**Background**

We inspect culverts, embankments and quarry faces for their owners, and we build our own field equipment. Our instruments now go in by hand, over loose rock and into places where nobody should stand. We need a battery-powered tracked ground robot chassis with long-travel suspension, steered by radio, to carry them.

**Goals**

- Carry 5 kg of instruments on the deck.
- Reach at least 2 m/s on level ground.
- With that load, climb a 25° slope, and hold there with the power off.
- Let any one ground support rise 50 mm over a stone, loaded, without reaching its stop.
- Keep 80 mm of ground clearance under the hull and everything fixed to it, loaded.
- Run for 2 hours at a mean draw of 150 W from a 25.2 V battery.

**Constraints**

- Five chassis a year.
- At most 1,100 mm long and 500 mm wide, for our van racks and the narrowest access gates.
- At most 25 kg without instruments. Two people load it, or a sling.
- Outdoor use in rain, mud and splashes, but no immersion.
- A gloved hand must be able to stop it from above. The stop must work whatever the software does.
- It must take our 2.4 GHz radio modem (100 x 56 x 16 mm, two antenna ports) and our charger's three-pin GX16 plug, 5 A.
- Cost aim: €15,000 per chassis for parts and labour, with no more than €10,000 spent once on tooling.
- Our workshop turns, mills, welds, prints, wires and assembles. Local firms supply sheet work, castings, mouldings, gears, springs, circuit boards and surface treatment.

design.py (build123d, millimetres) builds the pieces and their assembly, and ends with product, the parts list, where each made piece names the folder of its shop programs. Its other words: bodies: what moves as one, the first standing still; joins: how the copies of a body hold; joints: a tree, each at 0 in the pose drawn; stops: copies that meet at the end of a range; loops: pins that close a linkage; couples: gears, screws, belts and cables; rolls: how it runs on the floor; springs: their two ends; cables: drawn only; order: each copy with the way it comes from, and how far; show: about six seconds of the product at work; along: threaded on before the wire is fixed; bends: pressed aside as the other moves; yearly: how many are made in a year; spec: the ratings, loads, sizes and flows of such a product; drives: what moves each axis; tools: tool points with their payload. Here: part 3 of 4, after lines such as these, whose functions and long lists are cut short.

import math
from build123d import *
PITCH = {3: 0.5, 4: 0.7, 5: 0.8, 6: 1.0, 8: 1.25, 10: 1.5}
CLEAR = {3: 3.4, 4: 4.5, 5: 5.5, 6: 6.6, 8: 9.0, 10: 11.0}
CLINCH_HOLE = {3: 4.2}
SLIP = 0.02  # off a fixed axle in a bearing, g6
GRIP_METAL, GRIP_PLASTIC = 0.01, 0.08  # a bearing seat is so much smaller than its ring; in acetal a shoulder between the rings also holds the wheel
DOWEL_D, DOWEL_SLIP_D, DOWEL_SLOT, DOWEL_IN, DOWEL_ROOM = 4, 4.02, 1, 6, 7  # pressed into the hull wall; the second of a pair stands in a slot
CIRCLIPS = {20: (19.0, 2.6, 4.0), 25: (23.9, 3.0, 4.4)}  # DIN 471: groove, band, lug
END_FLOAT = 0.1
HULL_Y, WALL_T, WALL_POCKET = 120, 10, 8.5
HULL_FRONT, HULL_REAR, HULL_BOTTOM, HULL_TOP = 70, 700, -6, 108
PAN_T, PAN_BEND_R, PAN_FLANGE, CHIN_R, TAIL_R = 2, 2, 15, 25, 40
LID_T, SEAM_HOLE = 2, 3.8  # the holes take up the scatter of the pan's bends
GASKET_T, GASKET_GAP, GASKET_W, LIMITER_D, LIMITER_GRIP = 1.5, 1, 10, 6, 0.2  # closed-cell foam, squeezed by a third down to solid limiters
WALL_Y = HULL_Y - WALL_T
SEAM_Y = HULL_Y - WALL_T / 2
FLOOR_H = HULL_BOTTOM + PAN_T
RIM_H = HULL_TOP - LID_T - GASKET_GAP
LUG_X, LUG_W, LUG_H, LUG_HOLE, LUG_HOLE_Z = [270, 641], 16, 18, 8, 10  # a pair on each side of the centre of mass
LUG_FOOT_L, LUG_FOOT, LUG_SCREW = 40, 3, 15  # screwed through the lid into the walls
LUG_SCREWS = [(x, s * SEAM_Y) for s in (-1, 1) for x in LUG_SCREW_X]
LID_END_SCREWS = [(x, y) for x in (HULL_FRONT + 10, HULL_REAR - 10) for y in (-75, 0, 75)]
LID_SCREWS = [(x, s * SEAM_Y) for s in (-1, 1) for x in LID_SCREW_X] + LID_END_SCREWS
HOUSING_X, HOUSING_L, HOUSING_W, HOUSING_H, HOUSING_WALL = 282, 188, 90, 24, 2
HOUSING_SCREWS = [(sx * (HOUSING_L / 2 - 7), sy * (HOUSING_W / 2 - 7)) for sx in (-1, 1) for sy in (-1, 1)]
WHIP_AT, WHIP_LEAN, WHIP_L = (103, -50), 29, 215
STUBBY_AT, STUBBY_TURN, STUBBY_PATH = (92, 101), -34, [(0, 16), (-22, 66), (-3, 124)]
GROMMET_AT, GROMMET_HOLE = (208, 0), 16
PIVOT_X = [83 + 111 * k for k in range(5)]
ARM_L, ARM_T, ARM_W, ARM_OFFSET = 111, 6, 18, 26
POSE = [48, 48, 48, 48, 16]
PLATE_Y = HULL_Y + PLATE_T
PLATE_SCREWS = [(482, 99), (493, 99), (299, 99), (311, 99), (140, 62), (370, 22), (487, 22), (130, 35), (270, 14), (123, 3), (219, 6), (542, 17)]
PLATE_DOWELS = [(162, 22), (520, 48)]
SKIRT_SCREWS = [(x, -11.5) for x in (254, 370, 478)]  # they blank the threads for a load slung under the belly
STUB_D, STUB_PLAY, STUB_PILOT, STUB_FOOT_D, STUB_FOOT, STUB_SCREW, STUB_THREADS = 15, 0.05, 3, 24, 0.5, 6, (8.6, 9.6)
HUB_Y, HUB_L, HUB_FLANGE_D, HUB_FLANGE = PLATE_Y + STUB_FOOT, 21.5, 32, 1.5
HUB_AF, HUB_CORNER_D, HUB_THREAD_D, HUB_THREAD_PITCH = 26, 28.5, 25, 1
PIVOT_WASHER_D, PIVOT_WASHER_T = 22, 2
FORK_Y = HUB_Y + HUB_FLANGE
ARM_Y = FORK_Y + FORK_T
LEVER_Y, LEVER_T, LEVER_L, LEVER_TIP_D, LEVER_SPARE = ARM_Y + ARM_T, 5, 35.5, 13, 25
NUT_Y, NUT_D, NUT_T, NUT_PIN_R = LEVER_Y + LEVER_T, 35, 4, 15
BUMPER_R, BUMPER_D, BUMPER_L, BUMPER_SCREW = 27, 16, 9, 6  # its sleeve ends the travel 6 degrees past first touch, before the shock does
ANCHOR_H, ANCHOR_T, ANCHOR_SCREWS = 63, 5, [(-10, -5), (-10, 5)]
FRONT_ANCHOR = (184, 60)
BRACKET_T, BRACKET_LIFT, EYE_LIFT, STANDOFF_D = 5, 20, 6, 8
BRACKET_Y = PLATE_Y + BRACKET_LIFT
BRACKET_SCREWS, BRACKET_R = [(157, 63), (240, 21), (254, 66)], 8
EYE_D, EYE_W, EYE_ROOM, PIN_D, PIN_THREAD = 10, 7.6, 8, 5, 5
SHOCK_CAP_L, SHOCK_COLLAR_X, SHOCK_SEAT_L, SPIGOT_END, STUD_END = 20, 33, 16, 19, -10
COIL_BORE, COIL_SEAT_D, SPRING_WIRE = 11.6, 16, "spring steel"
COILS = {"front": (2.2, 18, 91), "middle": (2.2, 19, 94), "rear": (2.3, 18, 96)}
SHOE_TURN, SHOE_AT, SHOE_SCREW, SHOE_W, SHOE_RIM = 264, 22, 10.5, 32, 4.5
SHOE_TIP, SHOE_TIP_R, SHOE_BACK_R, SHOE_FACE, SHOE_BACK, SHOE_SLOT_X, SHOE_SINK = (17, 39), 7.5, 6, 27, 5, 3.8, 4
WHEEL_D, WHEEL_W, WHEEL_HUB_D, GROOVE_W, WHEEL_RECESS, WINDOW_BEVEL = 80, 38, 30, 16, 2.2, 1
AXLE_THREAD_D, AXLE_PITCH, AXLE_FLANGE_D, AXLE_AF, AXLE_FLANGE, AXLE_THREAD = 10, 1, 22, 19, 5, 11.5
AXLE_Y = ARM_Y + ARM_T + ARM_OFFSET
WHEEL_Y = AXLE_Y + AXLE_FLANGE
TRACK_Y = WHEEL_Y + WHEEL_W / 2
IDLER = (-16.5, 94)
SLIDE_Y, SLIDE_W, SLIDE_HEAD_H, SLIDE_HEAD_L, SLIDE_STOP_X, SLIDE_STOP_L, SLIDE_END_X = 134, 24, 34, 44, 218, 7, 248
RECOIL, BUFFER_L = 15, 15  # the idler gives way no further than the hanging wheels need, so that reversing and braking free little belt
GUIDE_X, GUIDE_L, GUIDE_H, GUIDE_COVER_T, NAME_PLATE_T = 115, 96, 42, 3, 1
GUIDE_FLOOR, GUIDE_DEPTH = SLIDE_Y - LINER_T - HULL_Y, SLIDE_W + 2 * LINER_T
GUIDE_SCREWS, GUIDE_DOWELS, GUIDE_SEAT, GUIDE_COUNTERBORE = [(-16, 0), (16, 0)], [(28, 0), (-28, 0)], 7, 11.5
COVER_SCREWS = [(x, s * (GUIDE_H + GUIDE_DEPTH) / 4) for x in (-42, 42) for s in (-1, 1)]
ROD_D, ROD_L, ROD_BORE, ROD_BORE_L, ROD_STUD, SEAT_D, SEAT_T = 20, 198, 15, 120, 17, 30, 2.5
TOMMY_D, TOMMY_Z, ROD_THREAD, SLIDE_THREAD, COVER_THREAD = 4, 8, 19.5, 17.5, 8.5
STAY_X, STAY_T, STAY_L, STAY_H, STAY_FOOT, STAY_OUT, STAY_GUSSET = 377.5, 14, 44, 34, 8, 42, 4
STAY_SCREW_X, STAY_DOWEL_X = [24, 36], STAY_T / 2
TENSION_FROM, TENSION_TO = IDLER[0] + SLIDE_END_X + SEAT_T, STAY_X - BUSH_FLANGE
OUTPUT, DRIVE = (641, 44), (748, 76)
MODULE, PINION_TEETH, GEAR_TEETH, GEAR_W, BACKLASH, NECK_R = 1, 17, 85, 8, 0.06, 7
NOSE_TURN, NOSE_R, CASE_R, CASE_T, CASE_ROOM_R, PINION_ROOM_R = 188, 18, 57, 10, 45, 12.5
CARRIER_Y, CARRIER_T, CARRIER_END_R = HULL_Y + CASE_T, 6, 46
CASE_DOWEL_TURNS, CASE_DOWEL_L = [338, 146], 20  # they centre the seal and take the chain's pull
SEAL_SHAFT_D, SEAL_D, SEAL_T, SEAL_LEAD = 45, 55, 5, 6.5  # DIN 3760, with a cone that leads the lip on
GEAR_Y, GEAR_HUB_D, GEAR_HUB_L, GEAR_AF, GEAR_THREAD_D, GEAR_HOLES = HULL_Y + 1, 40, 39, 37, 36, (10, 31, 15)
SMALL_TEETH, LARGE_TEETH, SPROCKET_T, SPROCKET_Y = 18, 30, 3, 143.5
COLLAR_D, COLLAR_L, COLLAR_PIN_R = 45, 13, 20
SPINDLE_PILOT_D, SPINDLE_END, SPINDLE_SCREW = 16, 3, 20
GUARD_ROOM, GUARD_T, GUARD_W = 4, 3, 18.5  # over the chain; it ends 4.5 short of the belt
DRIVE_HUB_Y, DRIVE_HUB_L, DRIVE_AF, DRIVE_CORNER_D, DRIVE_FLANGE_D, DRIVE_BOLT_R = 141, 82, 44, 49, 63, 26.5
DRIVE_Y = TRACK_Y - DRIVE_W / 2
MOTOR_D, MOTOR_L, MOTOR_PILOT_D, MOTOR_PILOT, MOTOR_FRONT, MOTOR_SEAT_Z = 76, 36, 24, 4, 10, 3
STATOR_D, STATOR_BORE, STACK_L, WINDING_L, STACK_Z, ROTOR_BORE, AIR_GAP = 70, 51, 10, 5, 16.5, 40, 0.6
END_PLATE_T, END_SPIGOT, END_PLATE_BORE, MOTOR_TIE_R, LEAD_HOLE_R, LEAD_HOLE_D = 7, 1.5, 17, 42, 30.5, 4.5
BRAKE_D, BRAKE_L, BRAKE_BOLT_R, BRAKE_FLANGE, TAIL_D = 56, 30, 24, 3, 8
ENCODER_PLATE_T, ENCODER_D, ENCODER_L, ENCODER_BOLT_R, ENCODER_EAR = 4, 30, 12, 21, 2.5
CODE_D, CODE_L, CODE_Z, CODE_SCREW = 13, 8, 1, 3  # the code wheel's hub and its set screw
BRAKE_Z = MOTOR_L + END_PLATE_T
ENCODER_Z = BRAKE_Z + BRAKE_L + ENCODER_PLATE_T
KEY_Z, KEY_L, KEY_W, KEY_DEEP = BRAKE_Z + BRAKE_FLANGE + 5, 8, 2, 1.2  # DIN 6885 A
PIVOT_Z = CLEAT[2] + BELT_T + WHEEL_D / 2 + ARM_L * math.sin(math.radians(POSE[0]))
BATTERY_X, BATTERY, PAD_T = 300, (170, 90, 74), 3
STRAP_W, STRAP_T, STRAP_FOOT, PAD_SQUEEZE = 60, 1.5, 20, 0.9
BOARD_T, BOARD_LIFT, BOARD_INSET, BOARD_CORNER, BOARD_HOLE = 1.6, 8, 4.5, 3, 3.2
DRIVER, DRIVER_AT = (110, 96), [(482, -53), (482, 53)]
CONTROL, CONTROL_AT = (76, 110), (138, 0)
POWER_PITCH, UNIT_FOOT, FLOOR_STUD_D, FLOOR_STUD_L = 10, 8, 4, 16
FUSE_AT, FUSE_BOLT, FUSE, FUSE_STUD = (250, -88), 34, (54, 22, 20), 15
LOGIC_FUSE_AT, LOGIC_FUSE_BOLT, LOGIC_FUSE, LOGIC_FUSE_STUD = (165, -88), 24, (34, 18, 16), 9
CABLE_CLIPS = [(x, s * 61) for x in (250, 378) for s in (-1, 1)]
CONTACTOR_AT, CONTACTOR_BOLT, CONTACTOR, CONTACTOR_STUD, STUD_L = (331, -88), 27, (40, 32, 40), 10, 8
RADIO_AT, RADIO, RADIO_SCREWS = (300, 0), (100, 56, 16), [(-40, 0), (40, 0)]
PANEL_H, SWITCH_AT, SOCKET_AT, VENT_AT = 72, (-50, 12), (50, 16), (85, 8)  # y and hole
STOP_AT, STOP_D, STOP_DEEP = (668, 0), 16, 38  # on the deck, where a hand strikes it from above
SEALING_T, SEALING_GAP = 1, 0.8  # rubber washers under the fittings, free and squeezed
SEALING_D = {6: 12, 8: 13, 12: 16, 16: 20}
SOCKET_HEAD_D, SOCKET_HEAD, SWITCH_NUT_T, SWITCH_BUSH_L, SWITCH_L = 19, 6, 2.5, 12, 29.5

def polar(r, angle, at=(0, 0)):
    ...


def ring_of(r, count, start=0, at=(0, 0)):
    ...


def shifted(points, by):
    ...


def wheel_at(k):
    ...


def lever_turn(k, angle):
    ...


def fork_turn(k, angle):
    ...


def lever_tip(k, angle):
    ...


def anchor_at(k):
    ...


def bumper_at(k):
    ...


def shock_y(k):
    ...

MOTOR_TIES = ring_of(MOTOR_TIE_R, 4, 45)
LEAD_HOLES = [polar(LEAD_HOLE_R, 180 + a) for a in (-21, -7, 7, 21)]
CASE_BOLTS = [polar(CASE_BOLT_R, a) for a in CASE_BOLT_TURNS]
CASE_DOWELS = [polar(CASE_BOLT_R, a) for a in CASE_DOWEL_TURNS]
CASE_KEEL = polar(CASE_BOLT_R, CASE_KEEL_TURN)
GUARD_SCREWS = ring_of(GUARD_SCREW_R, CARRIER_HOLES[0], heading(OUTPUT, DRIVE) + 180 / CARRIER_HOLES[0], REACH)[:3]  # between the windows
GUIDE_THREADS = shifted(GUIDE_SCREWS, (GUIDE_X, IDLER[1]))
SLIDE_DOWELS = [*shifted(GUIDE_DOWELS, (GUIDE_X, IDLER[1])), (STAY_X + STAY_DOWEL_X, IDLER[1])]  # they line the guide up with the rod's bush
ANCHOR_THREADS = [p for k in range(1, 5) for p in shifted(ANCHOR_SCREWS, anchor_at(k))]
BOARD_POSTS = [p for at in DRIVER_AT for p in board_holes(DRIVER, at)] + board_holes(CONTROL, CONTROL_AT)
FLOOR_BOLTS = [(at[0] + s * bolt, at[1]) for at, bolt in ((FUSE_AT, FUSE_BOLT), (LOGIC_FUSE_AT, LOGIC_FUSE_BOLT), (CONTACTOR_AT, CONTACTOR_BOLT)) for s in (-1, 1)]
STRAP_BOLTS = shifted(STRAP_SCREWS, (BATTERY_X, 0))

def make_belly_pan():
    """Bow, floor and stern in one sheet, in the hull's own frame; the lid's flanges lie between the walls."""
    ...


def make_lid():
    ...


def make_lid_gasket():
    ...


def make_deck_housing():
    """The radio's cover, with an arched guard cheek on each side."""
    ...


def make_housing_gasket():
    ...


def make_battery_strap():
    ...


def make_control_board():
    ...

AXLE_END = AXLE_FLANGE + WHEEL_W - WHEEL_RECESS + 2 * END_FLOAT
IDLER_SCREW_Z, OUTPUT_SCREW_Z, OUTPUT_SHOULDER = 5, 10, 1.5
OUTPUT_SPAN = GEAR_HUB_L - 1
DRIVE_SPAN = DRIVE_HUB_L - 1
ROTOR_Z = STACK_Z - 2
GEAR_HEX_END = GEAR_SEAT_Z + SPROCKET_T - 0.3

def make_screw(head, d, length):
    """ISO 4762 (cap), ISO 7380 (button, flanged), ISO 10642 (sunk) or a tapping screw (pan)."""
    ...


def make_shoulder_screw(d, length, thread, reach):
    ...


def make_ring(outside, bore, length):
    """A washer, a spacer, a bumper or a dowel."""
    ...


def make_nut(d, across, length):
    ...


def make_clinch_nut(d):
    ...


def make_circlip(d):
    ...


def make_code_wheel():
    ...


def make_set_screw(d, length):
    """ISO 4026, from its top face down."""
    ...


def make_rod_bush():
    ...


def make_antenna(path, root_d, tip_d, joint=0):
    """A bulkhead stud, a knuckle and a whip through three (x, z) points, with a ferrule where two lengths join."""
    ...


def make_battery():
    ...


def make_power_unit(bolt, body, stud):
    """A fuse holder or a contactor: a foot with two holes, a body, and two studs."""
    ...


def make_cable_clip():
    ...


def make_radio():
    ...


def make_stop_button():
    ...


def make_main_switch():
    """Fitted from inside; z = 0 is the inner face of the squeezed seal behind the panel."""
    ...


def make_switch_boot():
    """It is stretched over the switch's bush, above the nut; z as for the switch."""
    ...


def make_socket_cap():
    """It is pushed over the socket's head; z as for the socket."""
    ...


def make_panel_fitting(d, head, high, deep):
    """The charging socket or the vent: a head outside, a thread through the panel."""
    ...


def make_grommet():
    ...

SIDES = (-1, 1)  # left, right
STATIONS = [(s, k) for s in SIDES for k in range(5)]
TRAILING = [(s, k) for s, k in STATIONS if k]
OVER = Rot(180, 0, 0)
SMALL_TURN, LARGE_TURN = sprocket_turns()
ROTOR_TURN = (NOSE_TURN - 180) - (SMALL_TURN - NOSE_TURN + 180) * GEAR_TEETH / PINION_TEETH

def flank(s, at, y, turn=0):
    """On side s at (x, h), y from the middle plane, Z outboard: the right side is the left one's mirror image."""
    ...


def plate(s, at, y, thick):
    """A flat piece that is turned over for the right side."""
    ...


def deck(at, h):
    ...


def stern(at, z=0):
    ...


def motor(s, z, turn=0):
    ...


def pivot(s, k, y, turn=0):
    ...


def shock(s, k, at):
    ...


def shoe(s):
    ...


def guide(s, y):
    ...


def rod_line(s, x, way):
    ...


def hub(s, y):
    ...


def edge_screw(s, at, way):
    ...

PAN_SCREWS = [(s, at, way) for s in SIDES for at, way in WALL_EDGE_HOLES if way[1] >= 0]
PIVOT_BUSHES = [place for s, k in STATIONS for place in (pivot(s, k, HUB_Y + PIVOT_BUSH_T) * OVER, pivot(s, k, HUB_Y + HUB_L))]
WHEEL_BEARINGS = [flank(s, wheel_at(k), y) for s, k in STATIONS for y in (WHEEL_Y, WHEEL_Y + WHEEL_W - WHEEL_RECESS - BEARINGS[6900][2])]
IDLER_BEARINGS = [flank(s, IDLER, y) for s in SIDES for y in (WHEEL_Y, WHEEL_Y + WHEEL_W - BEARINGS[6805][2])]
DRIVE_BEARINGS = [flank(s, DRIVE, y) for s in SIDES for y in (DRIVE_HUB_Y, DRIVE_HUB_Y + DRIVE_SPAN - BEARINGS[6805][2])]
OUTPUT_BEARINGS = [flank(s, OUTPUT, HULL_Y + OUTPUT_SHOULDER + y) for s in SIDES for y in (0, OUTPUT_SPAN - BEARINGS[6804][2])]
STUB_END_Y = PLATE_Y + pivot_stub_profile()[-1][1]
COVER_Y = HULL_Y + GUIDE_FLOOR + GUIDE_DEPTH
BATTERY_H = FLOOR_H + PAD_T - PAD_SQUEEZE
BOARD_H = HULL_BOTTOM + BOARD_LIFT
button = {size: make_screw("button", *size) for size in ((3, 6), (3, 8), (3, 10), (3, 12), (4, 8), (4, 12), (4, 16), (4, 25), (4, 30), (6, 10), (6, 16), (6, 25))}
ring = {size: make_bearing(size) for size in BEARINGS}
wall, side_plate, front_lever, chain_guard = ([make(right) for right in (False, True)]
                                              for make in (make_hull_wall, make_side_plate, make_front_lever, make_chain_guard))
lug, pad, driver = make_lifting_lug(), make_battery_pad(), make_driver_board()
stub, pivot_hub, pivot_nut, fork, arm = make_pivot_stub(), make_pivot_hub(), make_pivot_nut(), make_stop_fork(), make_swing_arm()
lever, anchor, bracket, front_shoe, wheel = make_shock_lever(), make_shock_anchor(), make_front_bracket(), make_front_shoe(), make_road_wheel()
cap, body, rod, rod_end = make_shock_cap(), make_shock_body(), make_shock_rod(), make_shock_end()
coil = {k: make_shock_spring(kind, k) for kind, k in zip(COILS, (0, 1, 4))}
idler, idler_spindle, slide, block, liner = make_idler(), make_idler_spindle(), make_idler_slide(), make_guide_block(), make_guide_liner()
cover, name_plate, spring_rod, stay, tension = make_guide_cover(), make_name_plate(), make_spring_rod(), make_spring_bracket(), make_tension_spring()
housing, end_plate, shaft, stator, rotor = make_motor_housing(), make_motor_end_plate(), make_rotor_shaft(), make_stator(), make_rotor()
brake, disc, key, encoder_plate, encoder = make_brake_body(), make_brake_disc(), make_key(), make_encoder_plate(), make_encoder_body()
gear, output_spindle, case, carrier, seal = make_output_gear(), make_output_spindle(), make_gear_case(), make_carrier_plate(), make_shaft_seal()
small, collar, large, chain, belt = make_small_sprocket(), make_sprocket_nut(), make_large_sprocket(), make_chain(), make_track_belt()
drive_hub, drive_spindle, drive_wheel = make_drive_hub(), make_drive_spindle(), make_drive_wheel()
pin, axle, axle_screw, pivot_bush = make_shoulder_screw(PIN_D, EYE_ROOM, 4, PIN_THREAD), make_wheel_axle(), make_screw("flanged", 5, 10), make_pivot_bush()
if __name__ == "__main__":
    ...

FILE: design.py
    stub_screw, cover_screw, spindle_screw = make_screw("sunk", STUB_SCREW, 12), make_screw("sunk", 3, 10), make_screw("cap", 8, SPINDLE_SCREW)
    shoe_screw, tie_screw, brake_screw, tapping = make_screw("cap", 4, 40), make_screw("cap", 4, 50), make_screw("cap", 3, 40), make_screw("pan", 2.9, 9.5)
    washer, buffer, limiter = make_ring(PIVOT_WASHER_D, CLEAR[STUB_SCREW], PIVOT_WASHER_T), make_ring(BUMPER_D, BUMPER_SCREW + 0.2, BUFFER_L), make_ring(LIMITER_D, 3.2, GASKET_GAP)
    long_pin, eye_spacer, bracket_post = make_shoulder_screw(PIN_D, EYE_ROOM, 4, EYE_LIFT + PIN_THREAD), make_ring(EYE_D, 4.1, EYE_LIFT), make_ring(STANDOFF_D, 4.3, BRACKET_LIFT)
    bumper, dowel, post = make_ring(BUMPER_D, BUMPER_SCREW + 0.2, BUMPER_L), make_ring(DOWEL_D, 0, 2 * DOWEL_IN), make_ring(CLINCH_HOLE[3], 3, BOARD_LIFT)
    long_dowel, floor_stud, floor_nut = make_ring(DOWEL_D, 0, CASE_DOWEL_L), make_ring(FLOOR_STUD_D, 0, FLOOR_STUD_L), make_nut(FLOOR_STUD_D, 7, 3.2)
    sealing = {bore: make_ring(outside, bore, SEALING_T) for bore, outside in SEALING_D.items()}
    clinch, clip = make_clinch_nut(3), {d: make_circlip(d) for d in CIRCLIPS}
    spring_washer, spindle_washer, code_wheel, set_screw = make_ring(SEAT_D, 10.5, SEAT_T), make_ring(24, 8.4, 2), make_code_wheel(), make_set_screw(CODE_SCREW, CODE_SCREW)
    cable_clip, bush, antenna_nut = make_cable_clip(), make_rod_bush(), make_nut(6, 10, 3.2)
    lead_bush = make_ring(LEAD_HOLE_D + GRIP_PLASTIC, 3.3, END_PLATE_T + END_SPIGOT)
    whip = make_antenna([(0, 16), polar(WHIP_L / 2, 90 + WHIP_LEAN, (0, 16)), polar(WHIP_L, 90 + WHIP_LEAN, (0, 16))], 7.5, 5, joint=0.6)
    stubby = make_antenna(STUBBY_PATH, 8.5, 6.5)

    assembly = Compound(children=[
        deck((0, 0), 0) * make_belly_pan(),  # Belly pan-1
        flank(-1, (0, 0), WALL_Y) * wall[0],  # Left hull wall-1
        flank(1, (0, 0), WALL_Y) * wall[1],  # Right hull wall-1
        *[edge_screw(*hole) * button[3, 8] for hole in PAN_SCREWS],  # Pan screw
        *[deck(p, RIM_H - PAN_T) * OVER * clinch for p in LID_END_SCREWS],  # Lid nut
        deck((0, 0), RIM_H) * make_lid_gasket(),  # Lid gasket-1
        *[deck(p, RIM_H) * limiter for p in LID_SCREWS + LUG_SCREWS],  # Lid spacer
        deck((0, 0), RIM_H + GASKET_GAP) * make_lid(),  # Lid-1
        *[deck(p, HULL_TOP) * button[3, 10] for p in LID_SCREWS],  # Lid screw
        deck((HOUSING_X, 0), HULL_TOP) * make_housing_gasket(),  # Housing gasket-1
        deck((HOUSING_X, 0), HULL_TOP + GASKET_GAP) * make_deck_housing(),  # Deck housing-1
        *[deck(p, HULL_TOP - LID_T) * OVER * tapping for p in shifted(HOUSING_SCREWS, (HOUSING_X, 0))],  # Housing screw
        *[deck((x, s * SEAM_Y), HULL_TOP) * Rot(90, 0, 0) * lug for s in SIDES for x in LUG_X],  # Lifting lug
        *[deck(p, HULL_TOP + LUG_FOOT) * button[3, 12] for p in LUG_SCREWS],  # Lug screw
        deck(WHIP_AT, HULL_TOP + SEALING_GAP) * whip,  # Long antenna-1
        deck(STUBBY_AT, HULL_TOP + SEALING_GAP) * Rot(0, 0, STUBBY_TURN) * stubby,  # Short antenna-1
        *[deck(p, HULL_TOP) * sealing[6] for p in (WHIP_AT, STUBBY_AT)],  # Antenna seal
        *[deck(p, HULL_TOP - LID_T) * OVER * antenna_nut for p in (WHIP_AT, STUBBY_AT)],  # Antenna nut
        deck(RADIO_AT, HULL_TOP) * make_radio(),  # Radio-1
        *[deck(p, HULL_TOP - LID_T) * OVER * button[3, 8] for p in shifted(RADIO_SCREWS, RADIO_AT)],  # Radio screw
        deck(GROMMET_AT, HULL_TOP) * make_grommet(),  # Grommet-1
        deck((BATTERY_X, 0), BATTERY_H) * make_battery(),  # Battery-1
        *[deck((BATTERY_X, 0), h) * pad for h in (FLOOR_H, BATTERY_H + BATTERY[2] - PAD_SQUEEZE)],  # Battery pad
        deck((BATTERY_X, 0), FLOOR_H) * make_battery_strap(),  # Battery strap-1
        *[deck(p, HULL_BOTTOM) * floor_stud for p in STRAP_BOLTS + FLOOR_BOLTS],  # Floor stud
        *[deck(p, FLOOR_H + STRAP_T) * floor_nut for p in STRAP_BOLTS],  # Strap nut
        *[deck(p, FLOOR_H + UNIT_FOOT) * floor_nut for p in FLOOR_BOLTS],  # Floor nut
        deck(FUSE_AT, FLOOR_H) * make_power_unit(FUSE_BOLT, FUSE, FUSE_STUD),  # Main fuse-1
        deck(LOGIC_FUSE_AT, FLOOR_H) * make_power_unit(LOGIC_FUSE_BOLT, LOGIC_FUSE, LOGIC_FUSE_STUD),  # Logic fuse-1
        *[deck(p, FLOOR_H) * cable_clip for p in CABLE_CLIPS],  # Cable clip
        deck(CONTACTOR_AT, FLOOR_H) * make_power_unit(CONTACTOR_BOLT, CONTACTOR, CONTACTOR_STUD),  # Contactor-1
        *[deck(p, HULL_BOTTOM) * post for p in BOARD_POSTS],  # Board post
        *[deck(p, BOARD_H) * driver for p in DRIVER_AT],  # Motor driver board
        deck(CONTROL_AT, BOARD_H) * make_control_board(),  # Control board-1
        *[deck(p, BOARD_H + BOARD_T) * button[3, 6] for p in BOARD_POSTS],  # Board screw
        deck(STOP_AT, HULL_TOP + SEALING_GAP) * make_stop_button(),  # Stop button-1
        stern(SWITCH_AT, -PAN_T - SEALING_GAP) * make_main_switch(),  # Main switch-1
        stern(SWITCH_AT, -PAN_T - SEALING_GAP) * make_switch_boot(),  # Switch boot-1
        stern(SWITCH_AT, -PAN_T) * OVER * sealing[SWITCH_AT[1]],  # Switch seal-1
        stern(SOCKET_AT, SEALING_GAP) * make_panel_fitting(SOCKET_AT[1], SOCKET_HEAD_D, SOCKET_HEAD, 16),  # Charging socket-1
        stern(SOCKET_AT, SEALING_GAP) * make_socket_cap(),  # Socket cap-1
        stern(VENT_AT, SEALING_GAP) * make_panel_fitting(VENT_AT[1], 13, 5, 7),  # Vent plug-1
        stern(VENT_AT) * sealing[VENT_AT[1]],  # Vent seal-1
        *[place * sealing[STOP_D] for place in (deck(STOP_AT, HULL_TOP), stern(SOCKET_AT))],  # Panel seal
        *[place * OVER * make_nut(STOP_D, 19, 3) for place in (deck(STOP_AT, HULL_TOP - LID_T), stern(SOCKET_AT, -PAN_T))],  # Panel nut
        stern(SWITCH_AT) * make_nut(SWITCH_AT[1], 14, SWITCH_NUT_T),  # Switch nut-1
        stern(VENT_AT, -PAN_T) * OVER * make_nut(VENT_AT[1], 11, 3),  # Vent nut-1

        *[motor(s, 0) * housing for s in SIDES],  # Motor housing
        *[motor(s, STACK_Z) * stator for s in SIDES],  # Motor stator
        *[motor(s, ROTOR_Z, ROTOR_TURN) * rotor for s in SIDES],  # Motor rotor
        *[motor(s, 0, ROTOR_TURN) * shaft for s in SIDES],  # Rotor shaft
        *[motor(s, MOTOR_SEAT_Z) * ring[6804][0] for s in SIDES],  # Motor front bearing inner ring
        *[motor(s, MOTOR_SEAT_Z) * ring[6804][1] for s in SIDES],  # Motor front bearing outer ring
        *[motor(s, MOTOR_L) * ring[6801][0] for s in SIDES],  # Motor rear bearing inner ring
        *[motor(s, MOTOR_L) * ring[6801][1] for s in SIDES],  # Motor rear bearing outer ring
        *[motor(s, MOTOR_L) * end_plate for s in SIDES],  # Motor end plate
        *[motor(s, MOTOR_L - END_SPIGOT) * Pos(*p) * lead_bush for s in SIDES for p in LEAD_HOLES],  # Lead bush
        *[motor(s, BRAKE_Z) * Pos(*p) * tie_screw for s in SIDES for p in MOTOR_TIES],  # Motor screw
        *[motor(s, KEY_Z, ROTOR_TURN) * Pos(TAIL_D / 2 - KEY_DEEP, 0) * key for s in SIDES],  # Brake key
        *[motor(s, BRAKE_Z) * brake for s in SIDES],  # Brake body
        *[motor(s, BRAKE_Z + BRAKE_FLANGE, ROTOR_TURN) * disc for s in SIDES],  # Brake disc
        *[motor(s, BRAKE_Z + BRAKE_L) * encoder_plate for s in SIDES],  # Encoder plate
        *[motor(s, ENCODER_Z) * Pos(*p) * brake_screw for s in SIDES for p in ring_of(BRAKE_BOLT_R, 3)],  # Brake screw
        *[motor(s, ENCODER_Z) * encoder for s in SIDES],  # Encoder body
        *[motor(s, ENCODER_Z + CODE_Z) * code_wheel for s in SIDES],  # Encoder wheel
        *[motor(s, ENCODER_Z + CODE_Z + CODE_L / 2) * Rot(0, 90, 0) * Pos(0, 0, (TAIL_D - SLIP) / 2 + CODE_SCREW) * set_screw for s in SIDES],  # Encoder set screw
        *[motor(s, ENCODER_Z + ENCODER_EAR) * Pos(*p) * button[3, 6] for s in SIDES for p in ring_of(ENCODER_BOLT_R, 2, 90)],  # Encoder screw
        *[flank(s, OUTPUT, HULL_Y) * output_spindle for s in SIDES],  # Output spindle
        *[flank(s, OUTPUT, HULL_Y + OUTPUT_SCREW_Z) * spindle_screw for s in SIDES],  # Output spindle screw
        *[flank(s, OUTPUT, GEAR_Y, SMALL_TURN) * gear for s in SIDES],  # Output gear
        *[place * ring[6804][0] for place in OUTPUT_BEARINGS],  # Output bearing inner ring
        *[place * ring[6804][1] for place in OUTPUT_BEARINGS],  # Output bearing outer ring
        *[flank(s, OUTPUT, HULL_Y + OUTPUT_SHOULDER + OUTPUT_SPAN + END_FLOAT, -90) * clip[20] for s in SIDES],  # Output circlip
        *[flank(s, p, CARRIER_Y + CARRIER_T - 1 - CASE_DOWEL_L) * long_dowel for s in SIDES for p in shifted(CASE_DOWELS, OUTPUT)],  # Carrier dowel
        *[plate(s, OUTPUT, HULL_Y, CASE_T) * case for s in SIDES],  # Gear case
        *[plate(s, OUTPUT, CARRIER_Y, CARRIER_T) * carrier for s in SIDES],  # Carrier plate
        *[flank(s, OUTPUT, CARRIER_Y + CARRIER_T - SEAL_T) * seal for s in SIDES],  # Shaft seal
        *[flank(s, p, CARRIER_Y + CARRIER_T) * button[4, 25] for s in SIDES for p in shifted(CASE_BOLTS, OUTPUT)],  # Carrier screw
        *[flank(s, shifted([CASE_KEEL], OUTPUT)[0], CARRIER_Y + CARRIER_T) * button[4, 16] for s in SIDES],  # Case screw
        *[flank(s, OUTPUT, SPROCKET_Y, SMALL_TURN) * small for s in SIDES],  # Small sprocket
        *[flank(s, OUTPUT, SPROCKET_Y + SPROCKET_T) * collar for s in SIDES],  # Sprocket nut
        flank(-1, OUTPUT, CARRIER_Y + CARRIER_T) * chain_guard[0],  # Left chain guard-1
        flank(1, OUTPUT, CARRIER_Y + CARRIER_T) * chain_guard[1],  # Right chain guard-1
        *[flank(s, p, CARRIER_Y + CARRIER_T + GUARD_T) * button[4, 8] for s in SIDES for p in shifted(GUARD_SCREWS, OUTPUT)],  # Chain guard screw
        *[plate(s, OUTPUT, SPROCKET_Y + SPROCKET_T / 2, 0) * chain for s in SIDES],  # Chain
        *[hub(s, CARRIER_Y + CARRIER_T) * drive_spindle for s in SIDES],  # Drive spindle
        *[hub(s, CARRIER_Y) * OVER * spindle_washer for s in SIDES],  # Drive spindle washer
        *[hub(s, CARRIER_Y - 2) * OVER * spindle_screw for s in SIDES],  # Drive spindle screw
        *[hub(s, DRIVE_HUB_Y) * drive_hub for s in SIDES],  # Drive hub
        *[place * ring[6805][0] for place in DRIVE_BEARINGS],  # Drive bearing inner ring
        *[place * ring[6805][1] for place in DRIVE_BEARINGS],  # Drive bearing outer ring
        *[flank(s, DRIVE, DRIVE_HUB_Y + DRIVE_SPAN + END_FLOAT, -90) * clip[25] for s in SIDES],  # Drive circlip
        *[hub(s, SPROCKET_Y) * large for s in SIDES],  # Large sprocket
        *[hub(s, SPROCKET_Y) * Pos(*p) * OVER * button[4, 12] for s in SIDES for p in ring_of(DRIVE_BOLT_R, 3, 30)],  # Sprocket screw, thread lock
        *[hub(s, DRIVE_Y) * drive_wheel for s in SIDES],  # Drive wheel
        *[hub(s, SPROCKET_Y) * Pos(*p) * OVER * button[4, 25] for s in SIDES for p in ring_of(DRIVE_BOLT_R, 3, 90)],  # Drive wheel screw
        *[plate(s, (0, 0), TRACK_Y, 0) * belt for s in SIDES],  # Track belt

        flank(-1, (0, 0), HULL_Y) * side_plate[0],  # Left side plate-1
        flank(1, (0, 0), HULL_Y) * side_plate[1],  # Right side plate-1
        *[flank(s, p, HULL_Y - DOWEL_IN) * dowel for s in SIDES for p in PLATE_DOWELS],  # Plate dowel
        *[flank(s, p, PLATE_Y) * button[4, 16] for s in SIDES for p in PLATE_SCREWS],  # Plate screw
        *[flank(s, p, PLATE_Y) * button[4, 8] for s in SIDES for p in SKIRT_SCREWS],  # Skirt screw
        *[pivot(s, k, PLATE_Y) * stub for s, k in STATIONS],  # Pivot stub
        *[pivot(s, k, HULL_Y) * OVER * stub_screw for s, k in STATIONS],  # Stub screw
        *[place * pivot_bush for place in PIVOT_BUSHES],  # Pivot bush
        *[pivot(s, k, STUB_END_Y) * washer for s, k in STATIONS],  # Pivot washer
        *[pivot(s, k, STUB_END_Y + PIVOT_WASHER_T) * button[STUB_SCREW, 10] for s, k in STATIONS],  # Pivot screw
        *[pivot(s, k, HUB_Y, -POSE[k]) * pivot_hub for s, k in STATIONS],  # Pivot hub
        *[pivot(s, k, FORK_Y, fork_turn(k, POSE[k])) * fork for s, k in STATIONS],  # Stop fork
        *[pivot(s, k, ARM_Y, -POSE[k]) * arm for s, k in STATIONS],  # Swing arm
        *[plate(s, (PIVOT_X[k], 0), LEVER_Y, LEVER_T) * Rot(0, 0, lever_turn(k, POSE[k])) * lever for s, k in TRAILING],  # Shock lever
        pivot(-1, 0, LEVER_Y, lever_turn(0, POSE[0])) * front_lever[0],  # Left front lever-1
        pivot(1, 0, LEVER_Y, lever_turn(0, POSE[0])) * front_lever[1],  # Right front lever-1
        *[pivot(s, k, NUT_Y) * pivot_nut for s, k in STATIONS],  # Pivot nut
        *[flank(s, bumper_at(k), PLATE_Y) * bumper for s, k in STATIONS],  # Bumper
        *[flank(s, bumper_at(k), PLATE_Y + BUMPER_L) * button[BUMPER_SCREW, 16] for s, k in STATIONS],  # Bumper screw
        *[flank(s, wheel_at(k), AXLE_Y) * axle for s, k in STATIONS],  # Wheel axle
        *[flank(s, wheel_at(k), AXLE_Y + AXLE_END) * axle_screw for s, k in STATIONS],  # Axle screw
        *[place * ring[6900][0] for place in WHEEL_BEARINGS],  # Wheel bearing inner ring
        *[place * ring[6900][1] for place in WHEEL_BEARINGS],  # Wheel bearing outer ring
        *[flank(s, wheel_at(k), WHEEL_Y, 23 * k) * wheel for s, k in STATIONS],  # Road wheel
        *[flank(s, anchor_at(k), PLATE_Y) * anchor for s, k in TRAILING],  # Shock anchor

        *[flank(s, p, PLATE_Y + ANCHOR_T) * button[3, 10] for s in SIDES for p in ANCHOR_THREADS],  # Anchor screw
        *[shock(s, k, anchor_at(k)) * cap for s, k in STATIONS],  # Shock cap
        *[shock(s, k, anchor_at(k)) * body for s, k in STATIONS],  # Shock body
        *[shock(s, k, lever_tip(k, POSE[k])) * rod for s, k in STATIONS],  # Shock rod
        *[shock(s, k, lever_tip(k, POSE[k])) * rod_end for s, k in STATIONS],  # Shock end
        *[shock(s, 0, anchor_at(0)) * Pos(SHOCK_COLLAR_X, 0) * Rot(0, 90, 0) * coil[0] for s in SIDES],  # Front spring
        *[shock(s, k, anchor_at(k)) * Pos(SHOCK_COLLAR_X, 0) * Rot(0, 90, 0) * coil[1] for s, k in TRAILING if k < 4],  # Middle spring
        *[shock(s, 4, anchor_at(4)) * Pos(SHOCK_COLLAR_X, 0) * Rot(0, 90, 0) * coil[4] for s in SIDES],  # Rear spring
        *[flank(s, anchor_at(k), shock_y(k) - EYE_ROOM / 2) * pin for s, k in TRAILING],  # Anchor pin
        *[flank(s, FRONT_ANCHOR, BRACKET_Y + BRACKET_T + EYE_LIFT) * long_pin for s in SIDES],  # Front anchor pin
        *[flank(s, FRONT_ANCHOR, BRACKET_Y + BRACKET_T) * eye_spacer for s in SIDES],  # Front anchor spacer
        *[flank(s, lever_tip(k, POSE[k]), shock_y(k)) * (OVER if k else Pos()) * Pos(0, 0, -EYE_ROOM / 2) * pin for s, k in STATIONS],  # Lever pin
        *[plate(s, (0, 0), BRACKET_Y, BRACKET_T) * bracket for s in SIDES],  # Front bracket
        *[flank(s, p, PLATE_Y) * bracket_post for s in SIDES for p in BRACKET_SCREWS],  # Bracket standoff
        *[flank(s, p, BRACKET_Y + BRACKET_T) * button[4, 30] for s in SIDES for p in BRACKET_SCREWS],  # Bracket screw
        *[shoe(s) * front_shoe for s in SIDES],  # Front shoe
        *[shoe(s) * Pos(0, u * SHOE_SCREW, SHOE_W - SHOE_SINK) * shoe_screw for s in SIDES for u in (-1, 1)],  # Shoe screw

        *[guide(s, HULL_Y) * block for s in SIDES],  # Guide block
        *[flank(s, p, HULL_Y - DOWEL_IN) * dowel for s in SIDES for p in SLIDE_DOWELS],  # Guide dowel
        *[flank(s, p, HULL_Y + GUIDE_SEAT) * button[6, 16] for s in SIDES for p in GUIDE_THREADS],  # Guide screw
        *[guide(s, HULL_Y + GUIDE_FLOOR) * buffer for s in SIDES],  # Recoil buffer
        *[guide(s, HULL_Y + GUIDE_FLOOR + BUFFER_L) * button[BUMPER_SCREW, 25] for s in SIDES],  # Buffer screw
        *[place * liner for s in SIDES for place in (guide(s, HULL_Y + GUIDE_FLOOR), guide(s, COVER_Y) * OVER)],  # Guide liner
        *[guide(s, COVER_Y) * cover for s in SIDES],  # Guide cover
        *[guide(s, COVER_Y + GUIDE_COVER_T) * Pos(*p) * cover_screw for s in SIDES for p in COVER_SCREWS],  # Cover screw
        *[guide(s, COVER_Y + GUIDE_COVER_T) * name_plate for s in SIDES],  # Name plate
        *[flank(s, IDLER, SLIDE_Y) * slide for s in SIDES],  # Idler slide
        *[flank(s, IDLER, SLIDE_Y + SLIDE_W) * idler_spindle for s in SIDES],  # Idler spindle
        *[flank(s, IDLER, SLIDE_Y + SLIDE_W + IDLER_SCREW_Z) * spindle_screw for s in SIDES],  # Idler spindle screw
        *[place * ring[6805][0] for place in IDLER_BEARINGS],  # Idler bearing inner ring
        *[place * ring[6805][1] for place in IDLER_BEARINGS],  # Idler bearing outer ring
        *[flank(s, IDLER, WHEEL_Y + WHEEL_W + END_FLOAT, -90) * clip[25] for s in SIDES],  # Idler circlip
        *[flank(s, IDLER, WHEEL_Y, 55 if s < 0 else 15) * idler for s in SIDES],  # Idler
        *[rod_line(s, TENSION_FROM, -1) * spring_washer for s in SIDES],  # Tension spring washer
        *[rod_line(s, TENSION_FROM + ROD_L, -1) * spring_rod for s in SIDES],  # Spring rod
        *[rod_line(s, TENSION_FROM, 1) * tension for s in SIDES],  # Tension spring
        *[rod_line(s, STAY_X, -1) * bush for s in SIDES],  # Rod bush
        *[flank(s, (STAY_X, IDLER[1]), HULL_Y) * stay for s in SIDES],  # Spring bracket
        *[flank(s, (STAY_X + x, IDLER[1]), HULL_Y + STAY_FOOT) * button[4, 16] for s in SIDES for x in STAY_SCREW_X],  # Spring bracket screw
    ])


# ================================================================ product
def made(folder, material, finish, *threads):
    return {"folder": folder, "material": material, "finish": finish, **({"threads": list(threads)} if threads else {})}


def unit(name, finish, material, grams, *threads):
    return {"bought": name, "finish": finish, "material": material, "grams": grams, **({"threads": list(threads)} if threads else {})}


def thread(male, d, pitch, z0, z1, at=(0, 0)):
    return {"male": male, "d": d, "pitch": pitch, "from": [*at, z0], "to": [*at, z1]}


def thread_on_x(male, d, x0, x1, z=0):
    return {"male": male, "d": d, "pitch": PITCH[d], "from": [x0, 0, z], "to": [x1, 0, z]}


def copies(name, group, count=1):
    """The copies of a piece that belong to one side or station, numbered from 0."""
    return [f"{name}-{group * count + n + 1}" for n in range(count)]


def one(name, group):
    return f"{name}-{group + 1}"


def point(s, at, y):
    return [at[0], s * y, PIVOT_Z + at[1]]


def put(names, way=None, travel=60, **more):
    return {"put": [names] if isinstance(names, str) else names, **({"from": list(way), "travel": travel} if way else {}), **more}


def bearing(name, n):
    return [one(f"{name} bearing inner ring", n), one(f"{name} bearing outer ring", n)]


AL, AL_SHEET, AL_HARD, ACETAL = "aluminium 6061-T6", "aluminium 5052-H32", "aluminium 7075-T6", "acetal (POM)"
ARM_STEEL, FORK_STEEL = "structural steel S355", "wear steel 450 HB"
BLACK, GREY, BRONZE, BLACK_PLASTIC = "#17181a anodised", "#77736c anodised", "#7d6a50 anodised", "#1d1f22 plastic"
FRAMELESS = "frameless torque motor 70 x 10, bore 40, 0.75 N m, 2.1 N m peak, 24 V winding, Hall sensors"
BRAKE = "spring-applied brake 1 N m, 24 V 9 W, bore 8, with flange"
ENCODER = "incremental kit encoder, 1024 lines, 5 V, set-screw hub, bore 8"
SHOCK = "model-car shock absorber, oil damped, 144 long, 47 stroke"
RING_GRAMS = {6900: (3, 6.5), 6801: (2, 4), 6804: (7, 11), 6805: (8, 14)}  # inner ring, outer ring with balls and seals
RATIO = GEAR_TEETH / PINION_TEETH * LARGE_TEETH / SMALL_TEETH

# Every screw and ring nut goes in with medium thread lock, which also seals the hull's through holes. The pan's seams are bedded in sealant,
# and the gear cases are packed with grease
pieces = {
    "Belly pan": made("belly_pan", AL_SHEET, GREY),
    "Left hull wall": made("left_hull_wall", AL, GREY),
    "Right hull wall": made("right_hull_wall", AL, GREY),
    "Lid": made("lid", AL_SHEET, GREY),
    "Lid gasket": made("lid_gasket", "foam", "black foam"),
    "Housing gasket": made("housing_gasket", "foam", "black foam"),
    "Deck housing": made("deck_housing", "PA12", "#d9dadb plastic"),
    "Lifting lug": made("lifting_lug", AL, "aluminium"),
    "Battery strap": made("battery_strap", AL_SHEET, "aluminium"),
    "Battery pad": made("battery_pad", "foam", "black foam"),
    "Motor driver board": made("driver_board", "FR4", "green"),
    "Control board": made("control_board", "FR4", "green"),
    "Motor housing": made("motor_housing", AL, "aluminium"),
    "Motor end plate": made("motor_end_plate", AL, "aluminium"),
    "Rotor shaft": made("rotor_shaft", "alloy steel 42CrMo4", "steel"),
    "Encoder plate": made("encoder_plate", AL, "aluminium"),
    "Output spindle": made("output_spindle", AL_HARD, "aluminium"),
    "Output gear": made("output_gear", "steel C45", "blackened steel", thread(True, GEAR_THREAD_D, 1, GEAR_HEX_END + 1.5, GEAR_HUB_L)),
    "Gear case": made("gear_case", AL, "#55565a anodised"),
    "Carrier plate": made("carrier_plate", AL, BLACK),
    "Left chain guard": made("left_chain_guard", "PA12", BLACK_PLASTIC),
    "Right chain guard": made("right_chain_guard", "PA12", BLACK_PLASTIC),
    "Small sprocket": made("small_sprocket", "steel C45", "blackened steel"),
    "Large sprocket": made("large_sprocket", "steel C45", "blackened steel"),
    "Sprocket nut": made("sprocket_nut", AL_HARD, BLACK, thread(False, GEAR_THREAD_D, 1, 0, COLLAR_L)),
    "Drive spindle": made("drive_spindle", AL_HARD, "aluminium"),
    "Drive hub": made("drive_hub", AL, "aluminium"),
    "Drive wheel": made("drive_wheel", ACETAL, BLACK_PLASTIC),
    "Track belt": made("track_belt", "TPU", "#d8cf94 plastic"),
    "Left side plate": made("left_side_plate", AL, "#b4b7ba anodised"),
    "Right side plate": made("right_side_plate", AL, "#b4b7ba anodised"),
    "Pivot stub": made("pivot_stub", AL_HARD, GREY),
    "Pivot hub": made("pivot_hub", AL_HARD, "aluminium", thread(True, HUB_THREAD_D, HUB_THREAD_PITCH, NUT_Y - HUB_Y, HUB_L)),
    "Pivot nut": made("pivot_nut", AL_HARD, BRONZE, thread(False, HUB_THREAD_D, HUB_THREAD_PITCH, 0, NUT_T)),
    "Stop fork": made("stop_fork", FORK_STEEL, "zinc steel"),
    "Swing arm": made("swing_arm", ARM_STEEL, "zinc steel", thread(False, AXLE_THREAD_D, AXLE_PITCH, ARM_OFFSET, ARM_OFFSET + ARM_T, (ARM_L, 0))),
    "Wheel axle": made("wheel_axle", AL_HARD, "aluminium", thread(True, AXLE_THREAD_D, AXLE_PITCH, -1.5 * AXLE_PITCH, -ARM_T)),
    "Shock lever": made("shock_lever", AL, BLACK),
    "Left front lever": made("left_front_lever", AL, BLACK),
    "Right front lever": made("right_front_lever", AL, BLACK),
    "Shock anchor": made("shock_anchor", AL, BLACK),
    "Front bracket": made("front_bracket", AL, BLACK),
    "Front shoe": made("front_shoe", "PA6", "#e4e6dc plastic"),  # the grade is oil-filled nylon
    "Road wheel": made("road_wheel", ACETAL, BLACK_PLASTIC),
    **{f"{name.title()} spring": made(f"{name}_spring", SPRING_WIRE, "zinc steel") for name in COILS},
    "Guide block": made("guide_block", AL, "aluminium"),
    "Guide liner": made("guide_liner", ACETAL, BLACK_PLASTIC),
    "Guide cover": made("guide_cover", AL, "aluminium"),
    "Name plate": made("name_plate", "acrylic", "white plastic"),
    "Idler slide": made("idler_slide", AL, BLACK, thread_on_x(False, 10, SLIDE_END_X, SLIDE_END_X - ROD_THREAD, SLIDE_W / 2)),
    "Idler spindle": made("idler_spindle", AL_HARD, "#3a3a38 anodised"),
    "Idler": made("idler", ACETAL, BLACK_PLASTIC),
    "Spring rod": made("spring_rod", AL, BLACK, thread(True, 10, PITCH[10], ROD_L + 1.5 * PITCH[10], ROD_L + ROD_STUD)),
    "Tension spring": made("tension_spring", SPRING_WIRE, "zinc steel"),
    "Spring bracket": made("spring_bracket", AL, BLACK),

    "Motor stator": unit(FRAMELESS, "copper", "laminated steel and copper", 195),
    "Motor rotor": unit(FRAMELESS, "nickel", "steel ring with neodymium magnets", 72),
    "Brake body": unit(BRAKE, "zinc steel", "steel", 340),
    "Brake disc": unit(BRAKE, "black", "steel hub with linings", 25),
    "Brake key": unit("parallel key DIN 6885 A 2 x 2 x 8", "steel", "steel C45", 0.3),
    "Encoder body": unit(ENCODER, "black plastic", "PBT", 14),
    "Encoder wheel": unit(ENCODER, "aluminium", "aluminium", 1.7, thread_on_x(False, CODE_SCREW, CODE_D / 2, TAIL_D / 2, CODE_L / 2)),
    "Lead bush": unit("insulating cable bush 3.3 x 4.5 x 8.5", "white plastic", "PA6", 0.1),
    "Shaft seal": unit("radial shaft seal 45 x 55 x 5, NBR", "black rubber", "rubber NBR", 7),
    "Chain": unit("roller chain ISO 081, 12.7 x 3.3, 42 pitches", "grey steel", "steel", 150),
    "Output circlip": {**unit("shaft circlip DIN 471 20 x 1.2", "stainless steel", "stainless spring steel", 1.3), "flexible": True},
    **{name: {**unit("shaft circlip DIN 471 25 x 1.2", "stainless steel", "stainless spring steel", 1.9), "flexible": True} for name in ("Drive circlip", "Idler circlip")},
    "Shock cap": unit(SHOCK, "#7a2a8c paint", "aluminium", 6),
    "Shock body": unit(SHOCK, "#8c8e90 paint", "aluminium", 9),
    "Shock rod": unit(SHOCK, "blackened steel", "steel", 6, thread_on_x(True, 3, -SPIGOT_END, STUD_END)),
    "Shock end": unit("model-car shock eye with spring seat, M3", "black plastic", "PA6-GF30", 2, thread_on_x(False, 3, -SPIGOT_END, STUD_END + 1)),
    "Bumper": unit("polyurethane rubber bumper 16 x 9, 95 Shore A, bore 6.2, on a steel sleeve of 11", "#4a3c30 rubber", "rubber", 6),
    "Recoil buffer": unit("polyurethane rubber bumper 16 x 15, 95 Shore A, bore 6.2, on a steel sleeve of 11", "#4a3c30 rubber", "rubber", 10),
    "Pivot bush": unit("flanged composite bush 15 x 17 x 9, flange 23", "tin-plated steel", "mild steel strip with sintered bronze and PTFE lining", 4.8),
    "Axle screw": unit("flanged button head screw ISO 7380-2 M5 x 10, stainless A2", "stainless steel", "stainless steel", 2.6, thread(True, 5, PITCH[5], 0, -10)),
    **{name: unit("shoulder screw 5 x 8, M4, stainless A2", "stainless steel", "stainless steel", 3.3, thread(True, 4, 0.7, 0, -PIN_THREAD)) for name in ("Anchor pin", "Lever pin")},
    "Front anchor pin": unit("shoulder screw 5 x 8, M4 x 11, stainless A2", "stainless steel", "stainless steel", 3.8, thread(True, 4, 0.7, 0, -EYE_LIFT - PIN_THREAD)),
    "Front anchor spacer": unit("stainless spacer 4.1 x 10 x 6", "stainless steel", "stainless steel", 3),
    "Bracket standoff": unit("aluminium spacer 4.3 x 8 x 20", BLACK, "aluminium", 1.9),
    "Lid spacer": unit("spacer washer 3.2 x 6 x 1", "stainless steel", "stainless steel", 0.2),
    "Cable clip": unit("adhesive cable clip 26 x 16, opening 20 x 13", "white plastic", "PA6", 1.5),
    "Pivot washer": unit("extra large washer ISO 7094 M6, 6.6 x 22 x 2", "stainless steel", "stainless steel", 5.4),
    "Drive spindle washer": unit("large washer ISO 7093 M8, 8.4 x 24 x 2", "stainless steel", "stainless steel", 6.2),
    "Tension spring washer": unit("large washer ISO 7093 M10, 10.5 x 30 x 2.5", "blackened steel", "stainless steel", 12),
    "Rod bush": unit("flanged plain bush 20 x 23 x 16.5, flange 30, plastic", "black plastic", "filled pa6 with solid lubricant", 3),
    "Battery": unit("lithium-ion battery pack 7S3P of 21700 cells, 25.2 V 15 Ah, 378 Wh, 75 A, with protection board, thermistor and fused charging port with blocking diode", "#2a5ca8 plastic", "lithium-ion cells", 1650),
    "Main fuse": unit("bolt-down fuse holder with MIDI fuse 60 A 32 V", "black plastic", "PA6", 45),
    "Logic fuse": unit("bolt-down fuse holder with blade fuse 3 A 32 V", "black plastic", "PA6", 18),
    "Contactor": unit("DC contactor 80 A, coil 24 V 3 W", "black plastic", "PA6 and copper", 140),
    "Radio": unit("radio modem 2.4 GHz, two antenna ports, serial, 5 V 2 W", "#3c4148 paint", "aluminium", 85, *[thread(False, 3, 0.5, 0, 7, p) for p in RADIO_SCREWS]),
    "Long antenna": unit("whip antenna 2.4 GHz, bulkhead mount M6", "#7b8064 plastic", "TPU", 25, thread(True, 6, 1, 0, -8)),
    "Short antenna": unit("flexible stub antenna 2.4 GHz, bulkhead mount M6", "#2c2e30 plastic", "TPU", 18, thread(True, 6, 1, 0, -8)),
    "Grommet": {**unit("rubber grommet for a 16 mm hole, 16 x 12, 2 mm panel", "black rubber", "rubber", 1.4), "flexible": True},
    "Stop button": unit("latching mushroom emergency stop button M16, 2 NC, 24 V 5 A, IP65", "red plastic", "PA6", 22, thread(True, 16, 1, 0, -12)),
    "Main switch": unit("toggle switch M12, on-off, DPST, 10 A 28 V DC", "nickel", "brass and phenolic", 25, thread(True, 12, 0.75, 0, 12)),
    "Charging socket": unit("GX16 panel socket, 3 pins, 7 A", "nickel", "zinc", 12, thread(True, 16, 1, 0, -16)),
    "Vent plug": unit("membrane vent plug M8", "black plastic", "PA6", 2, thread(True, 8, 1, 0, -7)),
    "Switch boot": unit("sealing boot for a toggle switch M12", "black rubber", "rubber EPDM", 1.2),
    "Socket cap": unit("push-on cap for a GX16 socket", "black rubber", "rubber EPDM", 1.5),
    **{f"{name} seal": unit(f"rubber sealing washer {bore} x {SEALING_D[bore]} x {SEALING_T}", "black rubber", "rubber EPDM", 0.1)
       for name, bore in (("Antenna", 6), ("Vent", VENT_AT[1]), ("Switch", SWITCH_AT[1]), ("Panel", STOP_D))},
    "Panel nut": unit("panel nut M16 x 1", "nickel", "brass", 3, thread(False, 16, 1, 0, 3)),
    "Switch nut": unit("panel nut M12 x 0.75", "nickel", "brass", 1.3, thread(False, 12, 0.75, 0, 2.5)),
    "Vent nut": unit("panel nut M8 x 1", "black plastic", "PA6", 0.3, thread(False, 8, 1, 0, 3)),
    **{f"{name} bearing {part} ring": unit(f"sealed ball bearing {size}-2RS", "steel", "bearing steel 100Cr6", grams)
       for name, size in (("Wheel", 6900), ("Motor rear", 6801), ("Motor front", 6804), ("Output", 6804), ("Drive", 6805), ("Idler", 6805))
       for part, grams in zip(("inner", "outer"), RING_GRAMS[size])},
    **{name: {"bought": size, "finish": "stainless steel"} for size, names in {
        "ISO7380 M3x6": ["Board screw", "Encoder screw"], "ISO7380 M3x8": ["Pan screw", "Radio screw"], "ISO7380 M3x10": ["Lid screw", "Anchor screw"],
        "ISO7380 M3x12": ["Lug screw"], "ISO7380 M4x8": ["Skirt screw", "Chain guard screw"], "ISO7380 M4x25": ["Carrier screw", "Drive wheel screw"], "ISO7380 M4x30": ["Bracket screw"],
        "ISO7380 M4x16": ["Case screw", "Plate screw", "Spring bracket screw"], "ISO7380 M6x16": ["Bumper screw", "Guide screw"], "ISO7380 M6x25": ["Buffer screw"],
        "ISO7380 M4x12": ["Sprocket screw, thread lock"], "ISO7380 M6x10": ["Pivot screw"], "ISO10642 M6x12": ["Stub screw"], "ISO10642 M3x10": ["Cover screw"], "ISO4762 M3x40": ["Brake screw"],
        "ISO4762 M4x50": ["Motor screw"], "ISO4762 M4x40": ["Shoe screw"], "ISO4762 M8x20": ["Output spindle screw", "Drive spindle screw", "Idler spindle screw"],
        "ISO4026 M3x3": ["Encoder set screw"], "TAPPING 2.9x9.5": ["Housing screw"], "ISO4035 M6": ["Antenna nut"], "ISO2338 4x12": ["Plate dowel", "Guide dowel"], "ISO2338 4x20": ["Carrier dowel"],
        "CLINCH M3": ["Lid nut"], "STUD M4x16": ["Floor stud"], "ISO4032 M4": ["Strap nut", "Floor nut"], "STANDOFF M3x8": ["Board post"]}.items() for name in names},
}

bodies, joins, joints, stops, loops, couples, springs, bends, drives = {"frame": []}, [], [], [], [], [], [], [], []
ACROSS, ZENITH, NADIR, AFT, FORE = [0, -1, 0], (0, 0, 1), (0, 0, -1), (1, 0, 0), (-1, 0, 0)
joins += [[name, "Belly pan-1", "press"] for name in copies("Lid nut", 0, len(LID_END_SCREWS)) + copies("Board post", 0, len(BOARD_POSTS))]
joins += [[name, "Belly pan-1", "press"] for name in copies("Floor stud", 0, len(STRAP_BOLTS + FLOOR_BOLTS))]  # flush and tight in the belly
joins += [["Lid gasket-1", "Lid-1", "glue"]] + [[name, "Lid gasket-1", "press"] for name in copies("Lid spacer", 0, len(LID_SCREWS + LUG_SCREWS))]  # they come away with the lid
joins += [["Switch boot-1", "Main switch-1", "press"], ["Socket cap-1", "Charging socket-1", "press"]]
joins += [["Battery pad-1", "Belly pan-1", "glue"], ["Battery pad-2", "Battery strap-1", "glue"], ["Grommet-1", "Lid-1", "snap"]]
joins += [[name, "Belly pan-1", "glue"] for name in copies("Cable clip", 0, len(CABLE_CLIPS))]
walls, plates, idlers, gears, arms = [], [], [], [], []
